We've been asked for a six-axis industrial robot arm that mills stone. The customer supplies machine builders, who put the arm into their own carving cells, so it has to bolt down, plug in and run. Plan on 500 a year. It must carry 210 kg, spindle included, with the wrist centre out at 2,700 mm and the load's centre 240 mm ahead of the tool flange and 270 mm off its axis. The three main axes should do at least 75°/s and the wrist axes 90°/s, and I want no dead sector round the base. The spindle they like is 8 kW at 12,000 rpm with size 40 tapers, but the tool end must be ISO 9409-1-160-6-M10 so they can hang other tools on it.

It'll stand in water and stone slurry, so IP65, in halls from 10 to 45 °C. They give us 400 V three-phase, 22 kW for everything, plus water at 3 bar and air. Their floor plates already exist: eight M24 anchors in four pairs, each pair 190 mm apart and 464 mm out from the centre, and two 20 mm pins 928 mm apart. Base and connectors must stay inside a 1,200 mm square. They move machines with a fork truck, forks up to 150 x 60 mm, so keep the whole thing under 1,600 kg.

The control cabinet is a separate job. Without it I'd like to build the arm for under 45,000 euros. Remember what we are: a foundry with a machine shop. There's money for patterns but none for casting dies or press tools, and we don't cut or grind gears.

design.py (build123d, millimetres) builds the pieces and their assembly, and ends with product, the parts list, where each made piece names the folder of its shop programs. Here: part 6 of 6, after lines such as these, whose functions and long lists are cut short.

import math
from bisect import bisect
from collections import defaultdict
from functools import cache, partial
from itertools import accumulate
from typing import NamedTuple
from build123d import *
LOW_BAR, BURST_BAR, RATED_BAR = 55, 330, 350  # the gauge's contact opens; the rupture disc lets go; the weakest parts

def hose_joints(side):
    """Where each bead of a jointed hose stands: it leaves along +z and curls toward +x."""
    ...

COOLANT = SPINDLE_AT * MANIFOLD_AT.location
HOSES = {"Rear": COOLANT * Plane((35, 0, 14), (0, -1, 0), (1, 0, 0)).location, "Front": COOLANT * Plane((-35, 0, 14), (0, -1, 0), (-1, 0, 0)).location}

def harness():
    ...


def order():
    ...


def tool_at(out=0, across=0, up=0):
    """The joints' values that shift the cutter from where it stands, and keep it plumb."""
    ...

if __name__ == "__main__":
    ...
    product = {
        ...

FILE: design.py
        # Rails, all from the cabinet, each behind its own breaker or fuse there. Its stop buttons and gate switch are dual-channel; they cut the drives and drop the brakes.
        #   400 V from six servo drives, through the power socket: motors 1 to 3 (25 A, 75 A for 2 s, 4 x 6 mm2, 90 C), motors 4 to 6 (8 A, 25 A peak, 4 x 1.5 mm2).
        #   24 V 6 A from the cabinet's brake output: two more cores in each motor's power lead.
        #   24 V 0.3 A and the serial pair, through the data socket: J7 of the resolver board, which is fused and makes its own 5 and 3.3 V. Its lamp is for service, with the lid off.
        #     When the 24 V fail, its capacitors keep it counting until the brakes have stopped the motors; the counts then stand in its FRAM.
        #   Counterbalance pressure: the gauge's contact, on J10. The cabinet stops the robot when it opens.
        #   Zeroing probe: the capped socket in the lid, on J9.
        #   Resolver and winding sensor of motor n: its signal lead, on Jn of the resolver board.
        #   400 V 16 A from the spindle's inverter and 24 V 0.5 A for the two valves: the tool lead to the terminal box, and from there to spindle and valve block.
        #   Water and sealing air: from the unions in the guard to the valve block, and on to the spindle.
        #   Earth: from the power socket to the screws in its box and on the deck, from the deck by a 10 mm2 lead to the screw in the link arm,
        #     and a core in each power lead to motors and spindle, which earth column and forearm.
        "cables": harness(),
        "order": order(),
        "show": [
            {"move": {**tool_at(up=-40), "spindle": 720}, "seconds": 0.5},
            {"move": {**tool_at(0, 350, -40), "spindle": 2160}, "seconds": 1, "steady": True},
            {"move": {**tool_at(-250, 350, -40), "spindle": 3240}, "seconds": 0.7, "steady": True},
            {"move": {**tool_at(-250, -350, -40), "spindle": 5040}, "seconds": 1.3, "steady": True},
            {"move": {"A1": -30, "A2": -55, "A3": 20, "A4": 80, "A5": -75, "A6": -70, "spindle": 6480}, "seconds": 1.4},
            {"move": {"A1": 10, "A2": -35, "A3": 10, "A4": 80, "A5": 55, "A6": -90, "spindle": 7920}, "seconds": 1.8},
            {"move": {**tool_at(), "spindle": 9000}, "seconds": 1.3},
        ],
        # The reducers are filled with grease; the two bevel rooms and the counterbalance with oil. The sealant under wrist motors, slides, motor plate and wrist root is left out
        "spec": {"grams": 1315000, "volts": 400, "watts": 22000, "ip": 65, "mates": [["Tool flange-1", "PCD 160"]],
                 "loads": [{"on": "Tool flange-1", "newtons": 2060, "way": [0, 0, -1]}, {"in": "Cylinder barrel-1", "bar": BURST_BAR}],
                 "flows": [{"of": "water", "bar": 3, "in": list((COOLANT * Pos(0, 46, 14)).position), "out": list((at * hose_joints(side)[1] * Pos(0, 0, 40)).position), "bore": 5}
                           for side, at in HOSES.items()]},
    }
